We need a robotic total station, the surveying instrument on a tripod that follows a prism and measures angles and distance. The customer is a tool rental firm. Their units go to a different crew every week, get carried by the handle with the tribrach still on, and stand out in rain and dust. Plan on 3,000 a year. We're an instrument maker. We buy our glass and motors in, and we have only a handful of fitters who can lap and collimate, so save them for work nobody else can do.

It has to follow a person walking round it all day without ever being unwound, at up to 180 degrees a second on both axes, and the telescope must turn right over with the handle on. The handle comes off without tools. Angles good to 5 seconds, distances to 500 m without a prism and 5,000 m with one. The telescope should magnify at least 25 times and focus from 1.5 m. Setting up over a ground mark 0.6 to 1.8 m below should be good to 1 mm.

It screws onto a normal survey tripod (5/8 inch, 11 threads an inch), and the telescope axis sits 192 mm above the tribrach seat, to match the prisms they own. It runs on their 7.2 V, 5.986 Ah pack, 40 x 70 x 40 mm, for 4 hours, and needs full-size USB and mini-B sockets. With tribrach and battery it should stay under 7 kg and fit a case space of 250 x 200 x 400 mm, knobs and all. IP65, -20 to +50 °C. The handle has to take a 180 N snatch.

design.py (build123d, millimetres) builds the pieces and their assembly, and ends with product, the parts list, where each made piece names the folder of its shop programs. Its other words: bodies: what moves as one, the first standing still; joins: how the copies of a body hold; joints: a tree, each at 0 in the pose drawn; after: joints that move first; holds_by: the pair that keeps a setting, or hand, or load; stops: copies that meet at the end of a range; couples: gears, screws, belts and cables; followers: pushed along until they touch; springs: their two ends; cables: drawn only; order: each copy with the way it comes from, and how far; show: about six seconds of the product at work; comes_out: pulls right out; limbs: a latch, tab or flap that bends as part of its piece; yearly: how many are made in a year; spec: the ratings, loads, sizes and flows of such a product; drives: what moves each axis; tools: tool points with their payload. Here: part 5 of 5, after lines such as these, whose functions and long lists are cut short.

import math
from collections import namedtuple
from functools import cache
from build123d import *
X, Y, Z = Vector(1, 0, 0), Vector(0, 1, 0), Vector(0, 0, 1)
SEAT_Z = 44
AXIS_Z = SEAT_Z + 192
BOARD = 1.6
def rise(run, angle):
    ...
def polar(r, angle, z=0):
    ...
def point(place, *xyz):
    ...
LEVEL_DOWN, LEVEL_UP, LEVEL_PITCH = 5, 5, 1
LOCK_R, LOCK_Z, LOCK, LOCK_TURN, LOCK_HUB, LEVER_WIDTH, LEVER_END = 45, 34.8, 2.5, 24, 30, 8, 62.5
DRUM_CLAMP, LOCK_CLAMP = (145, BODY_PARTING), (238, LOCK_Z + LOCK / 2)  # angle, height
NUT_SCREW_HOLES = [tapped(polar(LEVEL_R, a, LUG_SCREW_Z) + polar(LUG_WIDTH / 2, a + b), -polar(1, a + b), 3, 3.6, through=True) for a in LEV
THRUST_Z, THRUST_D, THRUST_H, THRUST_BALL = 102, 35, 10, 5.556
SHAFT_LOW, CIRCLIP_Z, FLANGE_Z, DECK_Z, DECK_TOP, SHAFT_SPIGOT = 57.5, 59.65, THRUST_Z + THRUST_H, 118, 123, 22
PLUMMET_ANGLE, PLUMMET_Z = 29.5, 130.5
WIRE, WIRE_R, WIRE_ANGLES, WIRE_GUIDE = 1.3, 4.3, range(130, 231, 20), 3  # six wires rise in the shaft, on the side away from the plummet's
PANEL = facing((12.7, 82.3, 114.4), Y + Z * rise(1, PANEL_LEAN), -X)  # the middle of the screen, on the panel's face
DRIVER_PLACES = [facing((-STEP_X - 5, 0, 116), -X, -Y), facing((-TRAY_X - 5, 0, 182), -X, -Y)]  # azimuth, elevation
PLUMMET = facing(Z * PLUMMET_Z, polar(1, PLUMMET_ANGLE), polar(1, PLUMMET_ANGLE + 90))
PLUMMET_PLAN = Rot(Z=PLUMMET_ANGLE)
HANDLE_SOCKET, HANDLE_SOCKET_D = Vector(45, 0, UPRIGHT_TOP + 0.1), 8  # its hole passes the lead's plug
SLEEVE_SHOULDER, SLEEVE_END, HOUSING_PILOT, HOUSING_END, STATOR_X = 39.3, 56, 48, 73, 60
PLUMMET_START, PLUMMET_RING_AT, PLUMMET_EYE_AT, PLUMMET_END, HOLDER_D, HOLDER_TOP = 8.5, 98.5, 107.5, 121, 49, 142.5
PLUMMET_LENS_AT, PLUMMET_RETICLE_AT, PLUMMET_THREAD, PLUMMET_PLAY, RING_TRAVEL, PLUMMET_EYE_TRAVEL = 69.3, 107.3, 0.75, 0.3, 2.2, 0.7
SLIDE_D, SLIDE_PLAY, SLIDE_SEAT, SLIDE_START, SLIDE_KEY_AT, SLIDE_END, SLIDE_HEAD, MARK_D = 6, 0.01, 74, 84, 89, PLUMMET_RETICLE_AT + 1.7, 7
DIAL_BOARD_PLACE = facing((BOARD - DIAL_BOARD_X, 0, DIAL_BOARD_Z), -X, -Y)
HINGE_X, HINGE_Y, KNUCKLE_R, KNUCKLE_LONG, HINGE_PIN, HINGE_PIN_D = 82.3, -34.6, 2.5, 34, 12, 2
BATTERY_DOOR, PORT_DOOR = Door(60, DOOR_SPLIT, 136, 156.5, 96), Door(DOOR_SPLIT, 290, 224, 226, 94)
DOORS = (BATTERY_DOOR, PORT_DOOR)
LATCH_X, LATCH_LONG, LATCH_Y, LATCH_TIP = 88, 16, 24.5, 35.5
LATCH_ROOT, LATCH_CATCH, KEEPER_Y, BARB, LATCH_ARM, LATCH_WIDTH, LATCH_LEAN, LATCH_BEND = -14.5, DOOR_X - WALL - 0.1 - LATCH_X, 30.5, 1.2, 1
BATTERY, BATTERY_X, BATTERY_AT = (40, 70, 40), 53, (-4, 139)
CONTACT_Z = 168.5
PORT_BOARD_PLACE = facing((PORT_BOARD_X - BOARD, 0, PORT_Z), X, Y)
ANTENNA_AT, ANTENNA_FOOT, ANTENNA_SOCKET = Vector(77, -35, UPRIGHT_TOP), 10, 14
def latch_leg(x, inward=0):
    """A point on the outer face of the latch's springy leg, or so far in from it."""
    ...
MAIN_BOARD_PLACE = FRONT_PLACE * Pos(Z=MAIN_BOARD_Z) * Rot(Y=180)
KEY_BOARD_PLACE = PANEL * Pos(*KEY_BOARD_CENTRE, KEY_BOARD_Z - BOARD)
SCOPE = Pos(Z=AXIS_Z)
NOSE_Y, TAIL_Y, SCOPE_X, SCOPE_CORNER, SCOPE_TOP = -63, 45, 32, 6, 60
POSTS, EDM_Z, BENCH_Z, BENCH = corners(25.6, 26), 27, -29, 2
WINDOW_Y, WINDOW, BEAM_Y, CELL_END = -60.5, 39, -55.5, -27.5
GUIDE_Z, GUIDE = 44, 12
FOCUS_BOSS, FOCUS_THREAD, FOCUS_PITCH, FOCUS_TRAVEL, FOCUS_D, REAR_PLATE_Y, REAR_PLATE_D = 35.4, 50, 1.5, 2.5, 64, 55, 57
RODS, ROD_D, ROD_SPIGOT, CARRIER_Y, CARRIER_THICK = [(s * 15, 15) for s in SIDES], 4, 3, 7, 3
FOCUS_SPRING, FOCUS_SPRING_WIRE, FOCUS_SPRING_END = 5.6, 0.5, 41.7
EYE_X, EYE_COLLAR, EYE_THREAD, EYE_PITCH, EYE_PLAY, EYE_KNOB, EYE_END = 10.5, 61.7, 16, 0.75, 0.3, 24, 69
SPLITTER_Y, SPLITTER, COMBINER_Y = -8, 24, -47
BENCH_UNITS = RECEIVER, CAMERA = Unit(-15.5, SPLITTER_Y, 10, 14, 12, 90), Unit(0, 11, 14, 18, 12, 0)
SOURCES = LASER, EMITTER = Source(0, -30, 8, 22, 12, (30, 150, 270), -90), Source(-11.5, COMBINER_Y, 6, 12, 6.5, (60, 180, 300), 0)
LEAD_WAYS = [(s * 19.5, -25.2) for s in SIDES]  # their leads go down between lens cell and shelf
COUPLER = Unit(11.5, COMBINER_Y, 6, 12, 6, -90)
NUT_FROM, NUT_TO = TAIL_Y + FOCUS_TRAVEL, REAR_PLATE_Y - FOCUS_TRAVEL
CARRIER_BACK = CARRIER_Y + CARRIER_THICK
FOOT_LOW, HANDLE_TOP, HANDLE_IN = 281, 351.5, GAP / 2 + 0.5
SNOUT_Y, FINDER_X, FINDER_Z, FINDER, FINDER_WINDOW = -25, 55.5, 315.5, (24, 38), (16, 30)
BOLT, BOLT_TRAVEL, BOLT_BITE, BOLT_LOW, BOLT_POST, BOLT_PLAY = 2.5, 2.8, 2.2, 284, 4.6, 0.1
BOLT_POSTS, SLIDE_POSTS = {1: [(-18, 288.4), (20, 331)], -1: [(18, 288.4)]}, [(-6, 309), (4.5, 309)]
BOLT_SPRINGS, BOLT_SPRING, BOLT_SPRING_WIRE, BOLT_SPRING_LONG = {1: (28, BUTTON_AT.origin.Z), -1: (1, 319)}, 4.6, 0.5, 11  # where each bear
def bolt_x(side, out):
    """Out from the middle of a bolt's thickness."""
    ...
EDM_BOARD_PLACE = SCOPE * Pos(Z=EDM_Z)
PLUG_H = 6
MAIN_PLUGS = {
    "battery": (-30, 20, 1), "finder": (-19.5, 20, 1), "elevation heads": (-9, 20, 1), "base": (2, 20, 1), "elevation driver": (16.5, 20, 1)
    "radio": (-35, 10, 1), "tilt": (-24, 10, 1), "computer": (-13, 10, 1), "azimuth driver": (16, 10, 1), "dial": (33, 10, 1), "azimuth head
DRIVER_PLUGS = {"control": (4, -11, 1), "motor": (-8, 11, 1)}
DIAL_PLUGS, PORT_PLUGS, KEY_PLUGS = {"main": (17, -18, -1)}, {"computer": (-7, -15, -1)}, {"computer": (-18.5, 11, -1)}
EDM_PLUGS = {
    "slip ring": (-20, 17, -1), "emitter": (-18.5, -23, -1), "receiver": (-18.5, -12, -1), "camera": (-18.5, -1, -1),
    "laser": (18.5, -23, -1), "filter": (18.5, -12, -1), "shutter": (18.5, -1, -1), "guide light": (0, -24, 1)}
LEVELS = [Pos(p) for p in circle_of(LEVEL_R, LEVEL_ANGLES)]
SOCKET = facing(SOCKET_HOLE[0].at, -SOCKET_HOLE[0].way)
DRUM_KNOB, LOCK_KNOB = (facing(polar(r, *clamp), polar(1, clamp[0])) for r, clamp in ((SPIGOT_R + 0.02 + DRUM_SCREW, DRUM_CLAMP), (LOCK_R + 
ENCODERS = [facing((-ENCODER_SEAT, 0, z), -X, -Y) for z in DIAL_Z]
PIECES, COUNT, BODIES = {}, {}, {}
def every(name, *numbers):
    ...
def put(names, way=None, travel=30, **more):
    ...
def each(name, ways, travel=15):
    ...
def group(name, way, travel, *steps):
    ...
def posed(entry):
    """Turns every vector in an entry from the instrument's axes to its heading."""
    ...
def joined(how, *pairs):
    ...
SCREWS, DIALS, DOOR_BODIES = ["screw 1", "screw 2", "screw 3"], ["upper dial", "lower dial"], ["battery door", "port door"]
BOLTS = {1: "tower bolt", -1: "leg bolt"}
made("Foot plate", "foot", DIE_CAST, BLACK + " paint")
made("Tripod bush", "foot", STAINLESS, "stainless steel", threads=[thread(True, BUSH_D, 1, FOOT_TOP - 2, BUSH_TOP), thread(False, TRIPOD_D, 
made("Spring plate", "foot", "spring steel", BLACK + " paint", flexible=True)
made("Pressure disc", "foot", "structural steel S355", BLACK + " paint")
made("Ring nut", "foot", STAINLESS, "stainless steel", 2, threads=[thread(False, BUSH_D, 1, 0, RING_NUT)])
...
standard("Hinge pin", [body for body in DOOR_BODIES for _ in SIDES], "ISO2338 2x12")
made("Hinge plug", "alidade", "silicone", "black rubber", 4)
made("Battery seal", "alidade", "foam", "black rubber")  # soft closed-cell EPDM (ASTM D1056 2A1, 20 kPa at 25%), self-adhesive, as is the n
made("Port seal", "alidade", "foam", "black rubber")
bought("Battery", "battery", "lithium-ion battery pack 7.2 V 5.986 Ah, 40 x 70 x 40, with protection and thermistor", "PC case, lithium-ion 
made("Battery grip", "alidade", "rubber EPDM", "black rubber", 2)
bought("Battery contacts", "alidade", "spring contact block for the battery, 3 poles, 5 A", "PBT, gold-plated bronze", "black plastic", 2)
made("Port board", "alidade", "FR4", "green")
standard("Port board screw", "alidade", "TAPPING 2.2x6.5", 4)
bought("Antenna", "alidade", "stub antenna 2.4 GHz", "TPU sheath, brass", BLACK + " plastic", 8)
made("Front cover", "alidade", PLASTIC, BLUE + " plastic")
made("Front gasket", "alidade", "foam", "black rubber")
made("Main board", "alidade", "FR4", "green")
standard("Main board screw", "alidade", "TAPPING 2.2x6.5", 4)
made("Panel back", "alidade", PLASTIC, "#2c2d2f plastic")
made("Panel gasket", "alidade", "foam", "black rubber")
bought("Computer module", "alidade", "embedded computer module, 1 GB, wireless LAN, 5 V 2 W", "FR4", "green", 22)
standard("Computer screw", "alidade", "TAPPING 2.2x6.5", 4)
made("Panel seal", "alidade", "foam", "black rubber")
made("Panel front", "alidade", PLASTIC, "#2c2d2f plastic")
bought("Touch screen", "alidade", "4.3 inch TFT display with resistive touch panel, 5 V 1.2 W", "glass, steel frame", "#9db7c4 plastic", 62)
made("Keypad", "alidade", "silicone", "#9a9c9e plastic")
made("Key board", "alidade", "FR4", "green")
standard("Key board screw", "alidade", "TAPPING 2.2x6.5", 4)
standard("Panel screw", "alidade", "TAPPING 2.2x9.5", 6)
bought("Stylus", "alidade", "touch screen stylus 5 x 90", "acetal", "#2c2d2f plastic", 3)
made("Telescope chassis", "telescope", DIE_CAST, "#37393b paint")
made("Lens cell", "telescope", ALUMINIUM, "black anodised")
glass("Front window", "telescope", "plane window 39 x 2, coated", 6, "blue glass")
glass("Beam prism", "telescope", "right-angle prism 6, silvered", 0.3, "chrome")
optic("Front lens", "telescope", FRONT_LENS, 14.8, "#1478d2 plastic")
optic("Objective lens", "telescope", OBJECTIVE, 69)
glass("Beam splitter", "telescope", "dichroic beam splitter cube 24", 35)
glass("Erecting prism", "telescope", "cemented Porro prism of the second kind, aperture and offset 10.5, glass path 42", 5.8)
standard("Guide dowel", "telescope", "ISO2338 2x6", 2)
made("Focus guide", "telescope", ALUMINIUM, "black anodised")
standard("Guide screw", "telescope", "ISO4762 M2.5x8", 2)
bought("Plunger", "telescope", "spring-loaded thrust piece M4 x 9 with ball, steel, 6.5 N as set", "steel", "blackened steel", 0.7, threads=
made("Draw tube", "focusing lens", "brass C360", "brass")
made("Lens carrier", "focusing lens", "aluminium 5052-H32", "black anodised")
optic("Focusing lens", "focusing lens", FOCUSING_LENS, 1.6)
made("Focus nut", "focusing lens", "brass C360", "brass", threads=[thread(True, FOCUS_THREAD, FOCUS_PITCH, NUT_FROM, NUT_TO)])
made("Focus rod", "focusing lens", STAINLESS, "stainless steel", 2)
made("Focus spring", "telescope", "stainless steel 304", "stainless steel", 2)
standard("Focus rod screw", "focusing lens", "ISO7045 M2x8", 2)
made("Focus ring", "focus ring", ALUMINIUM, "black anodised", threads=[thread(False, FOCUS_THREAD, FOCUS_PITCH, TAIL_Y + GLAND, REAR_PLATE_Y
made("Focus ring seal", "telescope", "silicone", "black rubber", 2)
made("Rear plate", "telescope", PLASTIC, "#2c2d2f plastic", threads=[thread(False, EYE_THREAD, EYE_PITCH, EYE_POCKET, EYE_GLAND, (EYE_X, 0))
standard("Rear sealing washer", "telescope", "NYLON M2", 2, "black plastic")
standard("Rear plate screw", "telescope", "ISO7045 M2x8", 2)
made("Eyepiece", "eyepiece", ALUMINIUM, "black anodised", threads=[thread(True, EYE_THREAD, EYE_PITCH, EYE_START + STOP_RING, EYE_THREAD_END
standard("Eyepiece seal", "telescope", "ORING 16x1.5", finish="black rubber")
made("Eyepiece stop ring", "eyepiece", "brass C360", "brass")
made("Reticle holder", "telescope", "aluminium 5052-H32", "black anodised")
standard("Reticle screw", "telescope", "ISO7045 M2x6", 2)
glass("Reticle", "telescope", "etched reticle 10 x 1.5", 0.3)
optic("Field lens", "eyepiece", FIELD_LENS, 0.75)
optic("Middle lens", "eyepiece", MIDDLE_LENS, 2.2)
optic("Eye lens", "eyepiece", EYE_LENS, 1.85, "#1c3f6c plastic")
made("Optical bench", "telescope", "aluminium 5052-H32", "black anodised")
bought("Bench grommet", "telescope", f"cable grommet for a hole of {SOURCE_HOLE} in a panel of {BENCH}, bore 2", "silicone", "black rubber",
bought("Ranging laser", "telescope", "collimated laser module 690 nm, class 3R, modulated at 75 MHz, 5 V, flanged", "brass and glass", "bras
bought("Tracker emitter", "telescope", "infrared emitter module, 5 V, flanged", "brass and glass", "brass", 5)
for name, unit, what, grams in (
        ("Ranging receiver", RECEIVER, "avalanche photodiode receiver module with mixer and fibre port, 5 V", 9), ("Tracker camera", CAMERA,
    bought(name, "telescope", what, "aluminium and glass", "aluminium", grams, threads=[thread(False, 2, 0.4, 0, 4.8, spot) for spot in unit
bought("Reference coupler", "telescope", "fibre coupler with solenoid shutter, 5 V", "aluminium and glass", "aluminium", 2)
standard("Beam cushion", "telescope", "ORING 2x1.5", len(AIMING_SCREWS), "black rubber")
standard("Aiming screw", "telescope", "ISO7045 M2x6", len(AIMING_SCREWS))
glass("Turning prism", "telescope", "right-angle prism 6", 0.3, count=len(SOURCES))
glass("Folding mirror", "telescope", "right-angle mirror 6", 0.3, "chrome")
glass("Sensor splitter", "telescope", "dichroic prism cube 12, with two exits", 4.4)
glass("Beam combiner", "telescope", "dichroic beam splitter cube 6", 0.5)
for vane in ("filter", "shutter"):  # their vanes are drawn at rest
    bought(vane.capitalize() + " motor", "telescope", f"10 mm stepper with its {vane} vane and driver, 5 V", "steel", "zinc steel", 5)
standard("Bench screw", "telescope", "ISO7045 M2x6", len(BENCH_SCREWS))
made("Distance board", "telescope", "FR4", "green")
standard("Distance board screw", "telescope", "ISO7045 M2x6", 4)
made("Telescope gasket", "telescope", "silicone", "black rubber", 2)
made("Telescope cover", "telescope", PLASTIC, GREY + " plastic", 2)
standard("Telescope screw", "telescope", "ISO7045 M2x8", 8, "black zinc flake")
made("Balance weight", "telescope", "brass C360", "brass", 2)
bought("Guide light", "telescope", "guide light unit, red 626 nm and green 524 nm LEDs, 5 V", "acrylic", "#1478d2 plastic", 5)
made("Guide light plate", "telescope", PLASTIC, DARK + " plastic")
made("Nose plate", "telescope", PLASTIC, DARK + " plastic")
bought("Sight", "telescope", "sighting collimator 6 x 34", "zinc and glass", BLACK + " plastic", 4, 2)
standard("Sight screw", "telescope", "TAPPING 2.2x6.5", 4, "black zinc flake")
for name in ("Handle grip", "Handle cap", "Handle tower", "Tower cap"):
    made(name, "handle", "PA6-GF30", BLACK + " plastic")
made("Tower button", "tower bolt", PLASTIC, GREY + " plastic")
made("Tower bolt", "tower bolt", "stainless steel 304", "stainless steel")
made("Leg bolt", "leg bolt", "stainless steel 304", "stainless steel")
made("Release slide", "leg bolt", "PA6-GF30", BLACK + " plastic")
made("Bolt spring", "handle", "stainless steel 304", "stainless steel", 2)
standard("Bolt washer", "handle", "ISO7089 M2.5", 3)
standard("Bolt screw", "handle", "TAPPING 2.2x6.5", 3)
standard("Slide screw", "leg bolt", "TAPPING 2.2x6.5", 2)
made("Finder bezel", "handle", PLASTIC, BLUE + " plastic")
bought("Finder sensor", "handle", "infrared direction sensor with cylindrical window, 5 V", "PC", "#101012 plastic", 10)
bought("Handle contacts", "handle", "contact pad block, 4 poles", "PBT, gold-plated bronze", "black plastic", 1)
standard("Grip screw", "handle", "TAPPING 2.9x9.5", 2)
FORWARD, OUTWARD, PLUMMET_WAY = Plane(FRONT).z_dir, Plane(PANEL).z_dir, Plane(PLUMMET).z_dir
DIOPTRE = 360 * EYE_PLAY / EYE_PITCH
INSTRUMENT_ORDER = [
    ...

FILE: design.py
    put("Panel gasket", OUTWARD, 10), put("Panel back", OUTWARD, 15), put(every("Cover screw")[16:], OUTWARD, 25), put("Computer module", OUTWARD, 15), put("Computer screw", OUTWARD, 15),
    put("Panel seal", OUTWARD, 10),
    *group("panel", OUTWARD, 15, put("Panel front"), put(["Touch screen", "Keypad"], -OUTWARD, 15), put("Key board", -OUTWARD, 10), put("Key board screw", -OUTWARD, 10)),
    put("Panel screw", OUTWARD, 15), put("Stylus", -X, 95),
    # The handle is built by itself and snapped on; here its bolts go in once it stands on the hooks
    *group("handle", Z, 20, put("Handle grip"), put("Handle tower", X, 10), put("Handle contacts", X, 30), put("Grip screw", X, 35), put("Release slide", X, 10)),
    *(step for k, (s, body) in enumerate(BOLTS.items(), 1) for step in group(body, X * s, 20, put(body.capitalize()), put(f"Bolt spring-{k}", -Y * s, 10))),
    put("Slide screw", -X, 20), *each("Bolt washer", (X, X, -X)), *each("Bolt screw", (X, X, -X), 20), put("Tower button", Y, 10),
    put("Handle cap", -X, 20), put("Tower cap", X, 20), *group("finder", -Y, 20, put("Finder bezel"), put("Finder sensor", Y, 10)), put("Antenna", Z, 20)]

ORDER = [  # the tribrach is built by itself, and the instrument then set into it with the lock open
    put("Tribrach body"), put("Screw cap", Z, 10), put("Level cushion", Z, 20), put("Circular level", Z, 20), put("Level screw", -Z, 10),
    *group("instrument", Z, 25, *INSTRUMENT_ORDER),
    *each("Lock spring", (-Z, -Z), 25), put("Lock plate", -Z, 25, turn={"at": [0, 0, 0], "axis": Z, "angle": LOCK_TURN}), put("Lock grip", X, 10), put("Lock cover", -Z, 20), put("Lock cover screw", -Z, 20),
    put("Drum knob", polar(1, DRUM_CLAMP[0]), 15), put("Lock knob", polar(1, LOCK_CLAMP[0]), 15),
    *group("foot", -Z, 30,
           put("Foot plate"), put("Tripod bush", -Z), put("Levelling screw", Z, 10), put("Spring plate", Z, 40), put("Pressure disc", Z, 40), *each("Ring nut", (Z, Z), 40),
           put("Levelling knob", Z, 35), put("Levelling nut", Z, 25), put("Stop screw", Z, 15)),
    *each("Nut set screw", [-hole.way for hole in NUT_SCREW_HOLES], 8)]


def cable(d, body, *path, finish="black rubber"):
    """A cable along straight runs, with a bend of over three diameters' radius at each corner."""
    path = [Vector(p) for step in path for p in (step if isinstance(step, list) else [step])]
    ways = [(b - a).normalized() for a, b in zip(path, path[1:])]
    stations = [(path[0], ways[0])]
    for corner, into, onward in zip(path[1:], ways, ways[1:]):
        back = rise(3.2 * d, into.get_angle(onward) / 2)
        stations += [(corner - into * back, into), (corner + onward * back, onward)]
    return {"d": d, "finish": finish, "through": [[body, *station] for station in (*stations, (path[-1], ways[-1]))]}


def plug(place, spot, lead=8):
    """The top of a plug, and the end of the straight run that leaves it."""
    u, v, side = spot
    top = BOARD + PLUG_H if side > 0 else -PLUG_H
    return [point(place, u, v, top), point(place, u, v, top + side * lead)]


def main(name, lead=8):
    return plug(MAIN_BOARD_PLACE, MAIN_PLUGS[name], lead)


def driver(k, name, lead=8):
    return plug(DRIVER_PLACES[k], DRIVER_PLUGS[name], lead)


def edm(name, lead=5):
    return plug(EDM_BOARD_PLACE, EDM_PLUGS[name], lead)


def inside(place, *spots):
    return [point(place, *spot) for spot in spots]


def shaft_wire(angle, *onward, finish):
    """From the azimuth slip ring up the wall of the hollow shaft, and out through the back of the plummet's holder."""
    x, y, _ = polar(WIRE_R, angle)
    return cable(WIRE, "alidade", inside(PLUMMET_PLAN, (x, y, 53), (x, y, DECK_Z + 3.5), (-6.4, y, PLUMMET_Z), (-30, y, PLUMMET_Z)), *(p + Z * y * 0.4 for p in onward), finish=finish)


# Wires that carry the supply or a motor's phase through the shaft are drawn one by one (0.5 mm2); the other leads as one bundle, with a core for every pole of their plugs.
# Their contacts are pushed into the plugs' housings after threading. Leads that are plugged in behind a cover have a loop that lets it be held 50 off.
CABLES = [
    cable(2.6, "base", point(SOCKET, 0, 0, -11), polar(30, 106, 50.5), polar(30, 77, 50.5), polar(46, 77, 52), polar(46, 80, 75), polar(50, 120, 75), polar(46, 163, 75), polar(45, 166, 52), polar(21, 166, 51.5)),
    *(cable(WIRE, "base", polar(21, a, 51.5), polar(27.2, a, 51.5), polar(26.5, a, 59.5), finish="red rubber") for a in (195, 200, 205)),
    *(shaft_wire(a, Vector(-28, -32, 138), Vector(-2, -32, 146), *main("base")[::-1], finish="black rubber") for a in WIRE_ANGLES[3:]),
    *(shaft_wire(a, Vector(-38, -12, 148), Vector(-58, -12, 148), Vector(-72, 0, 142), *driver(0, "motor", 10)[::-1], finish="red rubber") for a in WIRE_ANGLES[:3]),
    cable(2.8, "alidade", main("battery", 6), (45, -26, 141), (45, -26, 164), (49, -13.5, CONTACT_Z), finish="red rubber"),
    cable(3.2, "alidade", main("azimuth driver", 11), (-30, -22, 141), (-74, -20, 141), (-74, -16, 120), driver(0, "control", 12)[::-1]),
    cable(3.2, "alidade", main("elevation driver", 11), (-30, -18, 146), (-62, -18, 146), driver(1, "control", 12)[::-1]),
    cable(2.4, "alidade", driver(1, "motor", 31), (-81.6, 8, 214.5), (-HOUSING_END, 8, 214.5), finish="red rubber"),
    cable(2, "alidade", main("telescope"), (-38, -25, 150), (-76, -25, 150), (-76, -8, 195), (-76, -8, 216.6)),
    cable(2.6, "alidade", main("dial"), (-38, -26, 141), (-62, -26, 141), plug(DIAL_BOARD_PLACE, DIAL_PLUGS["main"], 5)[::-1]),
    cable(1.9, "alidade", main("azimuth heads", 4), (22, -47, 99), (36, -46, 108), (22, -45, 116), (-22, -45, 114), (-24, -44, 101), (-7, -36, 100)),
    cable(1.9, "alidade", (7, -36, 104), (37, -36, 104), (37, 36, 104), (7, 36, 104)),
    cable(1.9, "alidade", main("elevation heads"), (24, -22, 147), (40.8, -22.5, 147), (40.8, -22.5, 201), (62, -22.5, 201), (63, -30, 216), (63, -30, 229)),
    cable(1.9, "alidade", (63.5, -30, 243), (63.5, -30, 262), (63.5, -14, 267), (63.5, 14, 267), (63.5, 30, 262), (63.5, 30, 243)),
    cable(1.9, "alidade", main("finder"), (28, -19, 143), (40.8, -19, 143), (40.8, -19, 200), (67.5, -19, 200), (67.5, -26, 216), (67.5, -26, 250), (52, -12, 265), HANDLE_SOCKET - Z * 13, HANDLE_SOCKET - Z * 6),
    cable(1.9, "handle", (HANDLE_SOCKET.X, 0, FOOT_LOW + 5), (HANDLE_SOCKET.X, 0, 293), (FINDER_X - 6, -4, FINDER_Z - 8), (FINDER_X - 6, SNOUT_Y + 12, FINDER_Z - 6)),
    cable(2, "alidade", main("radio"), (44, -20, 133), (44, -20, 160), (46, -21, 180.5)),
    cable(1.9, "alidade", main("tilt"), (41.5, -13, 133), (41.5, -13, 167), (43, 21, 167), (47, 21, 180.5)),
    cable(1.1, "alidade", (49, -7, 190), (64, -7, 190), (69.5, -24, 203), (74, -30, 215), (75.5, -31.5, ANTENNA_AT.Z - ANTENNA_SOCKET), finish="grey rubber"),
    cable(2, "alidade", main("computer"), (-20, -30, 140), (-35, -5, 140), (-33, 30, 134), inside(PANEL, (46, 22, -28), (46, 22, -10.2), (32, 22, -10.2))),
    cable(2, "alidade", inside(PANEL, (32, 17, -10.2), (43, 17, -10.2), (43, 17, -28)), (-26, 38, 145), (24, 28, 149), (34, 0, 147), (47.5, -16, 146), (48, -28.5, 165), (56, -29.5, 181), (57.5, -8, 195), plug(PORT_BOARD_PLACE, PORT_PLUGS["computer"], 6.6)[::-1], finish="grey rubber"),
    cable(0.9, "alidade", plug(KEY_BOARD_PLACE, KEY_PLUGS["computer"])[0], inside(PANEL, (52, 8, -14.5), (52, -18, -12), (40, -18, -12), (40, 6, -10.2), (32, 6, -10.2))),  # a flat ribbon of 13
    cable(0.3, "alidade", inside(PANEL, (-2, -6, -10.2), (-2, -38, -10.2), (-2, -38, -8), (-2, -12, -8), (-2, -12, -6)), finish="#b9772a plastic"),
    cable(2, "telescope", inside(SCOPE, (-74.5, 0, -3.8), (-21.5, 0, -3.8), (-21.5, 17, -1)), edm("slip ring")[::-1]),
    cable(1.6, "telescope", edm("emitter"), inside(SCOPE, (*LEAD_WAYS[1], 5), (*LEAD_WAYS[1], -41), (EMITTER.x - 1, EMITTER.y + 2.8, -41))),
    cable(1.6, "telescope", edm("receiver"), inside(SCOPE, (-17, -10, BENCH_Z + RECEIVER.h))),
    cable(1.6, "telescope", edm("camera"), inside(SCOPE, (-16.5, 3.5, -9), (-16.5, 3.5, -22), (-7, 9, -22))),
    cable(1.6, "telescope", edm("laser"), inside(SCOPE, (*LEAD_WAYS[0], 5), (*LEAD_WAYS[0], -46), (LASER.d / 2, LASER.y, -46))),
    cable(1.2, "telescope", edm("laser"), inside(SCOPE, (17.5, -25.2, 5), (17.5, -25.2, -26), (15, COMBINER_Y + COUPLER.w / 2, -26))),
    cable(0.9, "telescope", inside(SCOPE, (11, COMBINER_Y + COUPLER.w / 2, -25), (11, -37, -23), (RECEIVER.x, -37, -23), (RECEIVER.x, RECEIVER.y - RECEIVER.w / 2, -23)), finish="#d8b21c plastic"),  # the reference fibre
    cable(1.6, "telescope", edm("filter"), inside(SCOPE, (23.2, -11, 0), (23.2, -11, -24), (9.7, -18.7, -26))),
    cable(1.6, "telescope", edm("shutter"), inside(SCOPE, (22.5, 1, 0), (22.5, 1, -23), (16.8, -0.8, -25))),
    cable(1.6, "telescope", edm("guide light", GUIDE_Z - EDM_Z - BOARD - PLUG_H), inside(SCOPE, (0, NOSE_Y + 26, GUIDE_Z)))]

product = {
    "name": "Robotic total station",
    "yearly": 3000,
    "pieces": PIECES,
    "bodies": BODIES,
    "joins": [
        *joined("press", ("Levelling knob", "Levelling screw"), ("Screw cap", "Tribrach body-1"), ("Socket cap", "Power socket"), ("Jog dial", "Dial encoder shaft"),
                ("Focus rod", "Focus nut-1"), ("Plummet boot", "Plummet tube"), ("Centre cap", "Frame"), ("Thrust bearing shaft washer", "Azimuth shaft"),  # a k5 seat, drawn at its nominal size
                ("Hinge plug", "Door cover-1"), ("Trunnion bearing inner ring", "Trunnion"), ("Wire guide", "Azimuth shaft-1"), ("Guide dowel", "Telescope chassis-1")),
        *joined("snap", ("Stylus", "Panel back")),
        *joined("glue", ("Motor case", "Base drum")),  # a flange sealant, which parts for service
        *joined("solder", ("Dial encoder body", "Dial board-1")),
        *joined("glue", ("Lock grip", "Lock plate"), ("Latch cap", "Door cover-1"), ("Azimuth stator", "Motor case"), ("Azimuth rotor", "Azimuth hub"), ("Elevation stator", "Motor housing"), ("Elevation rotor", "Elevation hub"),
                ("Azimuth encoder disc", "Azimuth sleeve"), ("Elevation encoder disc", "Disc hub"), ("Plummet window", "Base drum"), ("Handle socket", "Frame"), ("Vent membrane", "Frame"), ("Azimuth seal", "Motor case"), ("Handle contacts", "Handle tower"),
                ("Plummet prism", "Prism mount"), ("Plummet objective", "Plummet tube"), ("Plummet reticle", "Reticle slide"), ("Plummet eye lens", "Plummet eyepiece"),
                ("Antenna", "Door cover"), ("Battery contacts", "Door cover"), ("Battery grip", "Door cover-1"), ("Battery seal", "Door cover"), ("Port seal", "Door cover"),
                ("Door latch-1", "Battery door"), ("Door latch-2", "Port door"), ("Touch screen", "Panel front"),
                ("Lens cell", "Telescope chassis"), ("Front window", "Lens cell"), ("Beam prism", "Front window"), ("Front lens", "Lens cell"), ("Objective lens", "Lens cell"), ("Focusing lens", "Draw tube"), ("Draw tube", "Lens carrier"),
                ("Beam splitter", "Telescope chassis"), ("Erecting prism", "Focus guide"), ("Reticle", "Reticle holder"), ("Field lens", "Eyepiece"), ("Middle lens", "Eyepiece"), ("Eye lens", "Eyepiece"), ("Eyepiece stop ring", "Eyepiece"),
                ("Turning prism", "Optical bench-1"), ("Folding mirror", "Optical bench"), ("Sensor splitter", "Optical bench"), ("Beam combiner", "Optical bench"), ("Reference coupler", "Optical bench"), ("Filter motor", "Optical bench"), ("Shutter motor", "Optical bench"),
                ("Balance weight", "Telescope cover-1"), ("Guide light", "Telescope cover-1"), ("Guide light plate", "Telescope cover-1"), ("Nose plate", "Telescope cover-2"),
                ("Handle cap", "Handle grip"), ("Tower cap", "Handle tower"), ("Tower button", "Tower bolt"), ("Finder bezel", "Handle tower"), ("Finder sensor", "Finder bezel"))],
    "joints": posed([
        {"name": "level", "type": "slide", "on": "foot", "moves": "tribrach", "at": [0, 0, SEAT_Z], "axis": Z, "range": [-LEVEL_DOWN, LEVEL_UP]},
        *({"name": "levelling " + body, "type": "hinge", "on": "foot", "moves": body, "at": place.position, "axis": -Z, "range": [-360 * LEVEL_DOWN / LEVEL_PITCH, 360 * LEVEL_UP / LEVEL_PITCH]} for body, place in zip(SCREWS, LEVELS)),
        {"name": "lock screw", "type": "screw", "on": "tribrach", "moves": "lock knob", "at": LOCK_KNOB.position, "axis": polar(1, LOCK_CLAMP[0]), "pitch": 0.7, "range": [0, 15 * 360], "comes_out": True},
        {"name": "lock", "type": "hinge", "on": "tribrach", "moves": "lock", "at": [0, 0, LOCK_Z], "axis": Z, "range": [0, LOCK_TURN], "after": {"lock screw": 360}, "holds_by": ["Lock knob-1", "Lock plate-1"]},
        {"name": "drum screw", "type": "screw", "on": "tribrach", "moves": "drum knob", "at": DRUM_KNOB.position, "axis": polar(1, DRUM_CLAMP[0]), "pitch": 0.7, "range": [0, 15 * 360], "comes_out": True},
        {"name": "lift off", "type": "slide", "on": "tribrach", "moves": "base", "at": [0, 0, SEAT_Z], "axis": Z, "range": [0, 15], "comes_out": True,
         "after": {"drum screw": 720, "lock screw": 360, "lock": LOCK_TURN}, "holds_by": "hand"},
        {"name": "azimuth", "type": "hinge", "on": "base", "moves": "alidade", "at": [0, 0, THRUST_Z], "axis": Z},
        {"name": "elevation", "type": "hinge", "on": "alidade", "moves": "telescope", "at": [0, 0, AXIS_Z], "axis": -X},
        {"name": "focus", "type": "hinge", "on": "telescope", "moves": "focus ring", "at": Vector(0, REAR_PLATE_Y, AXIS_Z), "axis": -Y, "range": [-360 * FOCUS_TRAVEL / FOCUS_PITCH, 360 * FOCUS_TRAVEL / FOCUS_PITCH]},
        {"name": "focusing lens", "type": "slide", "on": "telescope", "moves": "focusing lens", "at": Vector(0, NUT_FROM, AXIS_Z), "axis": Y, "range": [-FOCUS_TRAVEL, FOCUS_TRAVEL]},
        {"name": "dioptre", "type": "screw", "on": "telescope", "moves": "eyepiece", "at": Vector(EYE_X, EYE_COLLAR, AXIS_Z), "axis": Y, "pitch": EYE_PITCH,
         "range": [-DIOPTRE, DIOPTRE]},
        *({"name": body, "type": "screw", "on": on, "moves": body, "at": point(PLUMMET, 0, 0, at), "axis": PLUMMET_WAY, "pitch": PLUMMET_THREAD,
           "range": [-360 * PLUMMET_PLAY / PLUMMET_THREAD, 360 * out / PLUMMET_THREAD]}
          for body, on, at, out in (("plummet ring", "alidade", PLUMMET_RING_AT, RING_TRAVEL), ("plummet eyepiece", "plummet ring", PLUMMET_EYE_AT, PLUMMET_EYE_TRAVEL))),
        {"name": "plummet slide", "type": "slide", "on": "alidade", "moves": "plummet slide", "at": point(PLUMMET, 0, 0, SLIDE_KEY_AT), "axis": PLUMMET_WAY, "range": [-PLUMMET_PLAY, RING_TRAVEL]},

        *({"name": body, "type": "hinge", "on": "alidade", "moves": body, "at": place.position, "axis": X} for body, place in zip(DIALS, ENCODERS)),
        *({"name": body, "type": "hinge", "on": "alidade", "moves": body, "at": Vector(HINGE_X, HINGE_Y, door.hinge_z), "axis": -Z, "range": [0, door.swing], "after": {body + " latch": LATCH_BEND}, "holds_by": [latch, "Door cover-1"]}
          for body, door, latch in zip(DOOR_BODIES, DOORS, every("Door latch"))),
        {"name": "handle", "type": "slide", "on": "alidade", "moves": "handle", "at": [0, 0, FOOT_LOW], "axis": Z, "range": [0, 15], "comes_out": True,
         "after": dict.fromkeys(BOLTS.values(), BOLT_TRAVEL), "holds_by": ["Tower bolt-1", "Frame-1"]},
        *({"name": body, "type": "slide", "on": "handle", "moves": body, "at": Vector(bolt_x(s, 0), *BOLT_POSTS[s][0]), "axis": -Y * s, "range": [0, BOLT_TRAVEL]} for s, body in BOLTS.items()),
        {"name": "battery", "type": "slide", "on": "alidade", "moves": "battery", "at": Vector(BATTERY_X, *BATTERY_AT), "axis": X, "range": [0, BATTERY[2]], "comes_out": True, "holds_by": ["Battery grip-1", "Battery-1"],
         "after": {"battery door latch": LATCH_BEND, "battery door": BATTERY_DOOR.swing}}]),
    "limbs": posed([{"name": body + " latch", "of": latch, "box": [[LATCH_ROOT, latch_leg(LATCH_ROOT, LATCH_ARM + 0.5)[1], -LATCH_LONG], [8, LATCH_TIP + 1, LATCH_LONG]],
                     "at": Vector(*latch_leg(LATCH_ROOT, LATCH_ARM / 2), door.latch_z) + X * LATCH_X, "axis": -Z, "range": [0, LATCH_BEND]} for body, door, latch in zip(DOOR_BODIES, DOORS, every("Door latch"))]),
    "followers": [{"joint": "plummet slide", "between": ["Reticle slide-1", "Plummet ring-1"], "toward": 1}],
    "springs": posed([
        {"copy": "Slide spring-1", "from": ["alidade", point(PLUMMET, 0, 0, SLIDE_SEAT)], "to": ["plummet slide", point(PLUMMET, 0, 0, SLIDE_START)]},
        *({"copy": copy, "from": ["focusing lens", Vector(x, CARRIER_BACK, AXIS_Z + z)], "to": ["telescope", Vector(x, FOCUS_SPRING_END, AXIS_Z + z)]} for copy, (x, z) in zip(every("Focus spring"), RODS)),
        *({"copy": copy, "from": [BOLTS[s], Vector(bolt_x(s, 0), y, z)], "to": ["handle", Vector(bolt_x(s, 0), y - s * BOLT_SPRING_LONG, z)]} for copy, (s, (y, z)) in zip(every("Bolt spring"), BOLT_SPRINGS.items()))]),
    "couples": [  # each levelling screw turns by itself and tilts the tribrach; here the three turn together and raise it
        {"follows": "level", "drive": "levelling screw 1", "ratio": LEVEL_PITCH / 360, "between": ["Levelling nut-1", "Levelling screw-1"]},
        *({"follows": f"levelling screw {k}", "drive": "level", "ratio": 360 / LEVEL_PITCH, "between": [f"Levelling screw-{k}", f"Levelling nut-{k}"]} for k in (2, 3)),
        {"follows": "focusing lens", "drive": "focus", "ratio": FOCUS_PITCH / 360, "between": ["Focus nut-1", "Focus ring-1"]}],
    "stops": [
        {"joint": "level", "at": -LEVEL_DOWN, "between": ["Levelling nut-1", "Levelling knob-1"]}, {"joint": "level", "at": LEVEL_UP, "between": ["Levelling nut-1", "Stop screw-1"]},
        {"joint": "focusing lens", "at": -FOCUS_TRAVEL, "between": ["Focus nut-1", "Telescope chassis-1"]}, {"joint": "focusing lens", "at": FOCUS_TRAVEL, "between": ["Focus nut-1", "Rear plate-1"]},
        *({"joint": body, "at": angle, "between": [body.capitalize() + "-1", "Door cover-1"]} for body, door in zip(DOOR_BODIES, DOORS) for angle in (0, door.swing)),
        *({"joint": body, "at": at, "between": [body.capitalize() + "-1", shell]} for body, shell in zip(BOLTS.values(), ("Handle tower-1", "Handle grip-1")) for at in (0, BOLT_TRAVEL)),
        {"joint": "handle", "at": 0, "between": ["Handle tower-1", "Frame-1"]},
        {"joint": "battery", "at": 0, "between": ["Battery-1", "Door cover-1"]}, {"joint": "lift off", "at": 0, "between": ["Base drum-1", "Tribrach body-1"]},
        *({"joint": "lock", "at": at, "between": ["Lock plate-1", "Tribrach body-1"]} for at in (0, LOCK_TURN)),
        {"joint": "dioptre", "at": DIOPTRE, "between": ["Eyepiece stop ring-1", "Rear plate-1"]}, {"joint": "dioptre", "at": -DIOPTRE, "between": ["Eyepiece-1", "Rear plate-1"]},
        {"joint": "plummet ring", "at": 360 * RING_TRAVEL / PLUMMET_THREAD, "between": ["Ring stop screw-1", "Plummet tube-1"]},
        {"joint": "plummet eyepiece", "at": 360 * PLUMMET_EYE_TRAVEL / PLUMMET_THREAD, "between": ["Eyepiece stop screw-1", "Plummet ring-1"]}],
    "drives": [
        {"joint": "azimuth", "by": ["Azimuth stator-1", "Azimuth rotor-1"], "rated": 0.3, "peak": 0.6, "speed": 180, "brake": False},
        {"joint": "elevation", "by": ["Elevation stator-1", "Elevation rotor-1"], "rated": 0.15, "peak": 0.3, "speed": 180, "brake": False}],
    "tools": posed([{"on": "Front window-1", "at": Vector(0, WINDOW_Y, AXIS_Z), "payload_kg": 0}]),
    # Rails: battery 7.2 V, or the socket's 12 V through the azimuth slip ring, joined on the main board as VBAT,
    #   the battery by a switch under a power-path controller, the socket by a diode and a fuse of 2.5 A:
    #   1.6 A at work, 3.8 A for the third of a second in which both axes speed up, behind a slow fuse of 2.5 A;
    #   5 V, 2 A from the main board's converter; 3.3 V, 0.6 A from a regulator on the main board, and from another on the distance board.
    # Azimuth motor (1.6 A peak): first driver board, on VBAT; its three phases run down the hollow shaft and through the slip ring.
    # Elevation motor (1.2 A peak): second driver board, on VBAT. Neither axis has a brake: the servos hold.
    # The power key starts the converter, and the controller then holds it on. When the key is pressed again, or the watchdog resets a hung controller,
    #   that hold drops: 5 V and 3.3 V go, and with them the laser and both drivers' enable lines.
    # Read heads: each pair on one clocked line of the main board, 5 V. Tilt sensor and finder (through the handle's contacts): its analogue inputs, 5 V. All of these come in through dividers.
    # Radio: a serial port, 3.3 V, on the main board's only five-pole plug, with coax to the antenna.
    # Jog dials, trigger and power key: the dial board, on the main board's inputs. Computer: a serial port, 5 V; it serves screen, key board and port board.
    #   It switches the screen off after a minute without a touch: the instrument then takes 9.8 W, and 11 W with the screen lit.
    # Telescope: 5 V and a serial line through the elevation slip ring and the hollow trunnion to the distance board,
    #   which has a lead each to laser and reference shutter, emitter, receiver, camera, filter motor, shutter motor and guide light.
    "cables": posed(CABLES),
    "order": posed(ORDER),
    "show": [
        {"move": {"azimuth": -70, "elevation": 25}, "seconds": 1.2}, {"move": {"azimuth": 40, "elevation": -10, "focus": 200}, "seconds": 1.8},
        {"move": {"azimuth": 220, "elevation": 190}, "seconds": 1.6}, {"move": {"azimuth": 360, "elevation": 360, "focus": 0}, "seconds": 1.4}],
    "spec": {"size": [172, 212, 355], "grams": 6000, "volts": 7.2, "watts": 9.8, "run_hours": 4, "ip": 65, "use": "outdoor", "celsius": [-20, 50],
             "loads": [{"on": "Handle grip-1", "newtons": 180, "way": [0, 0, 1]}]},
}
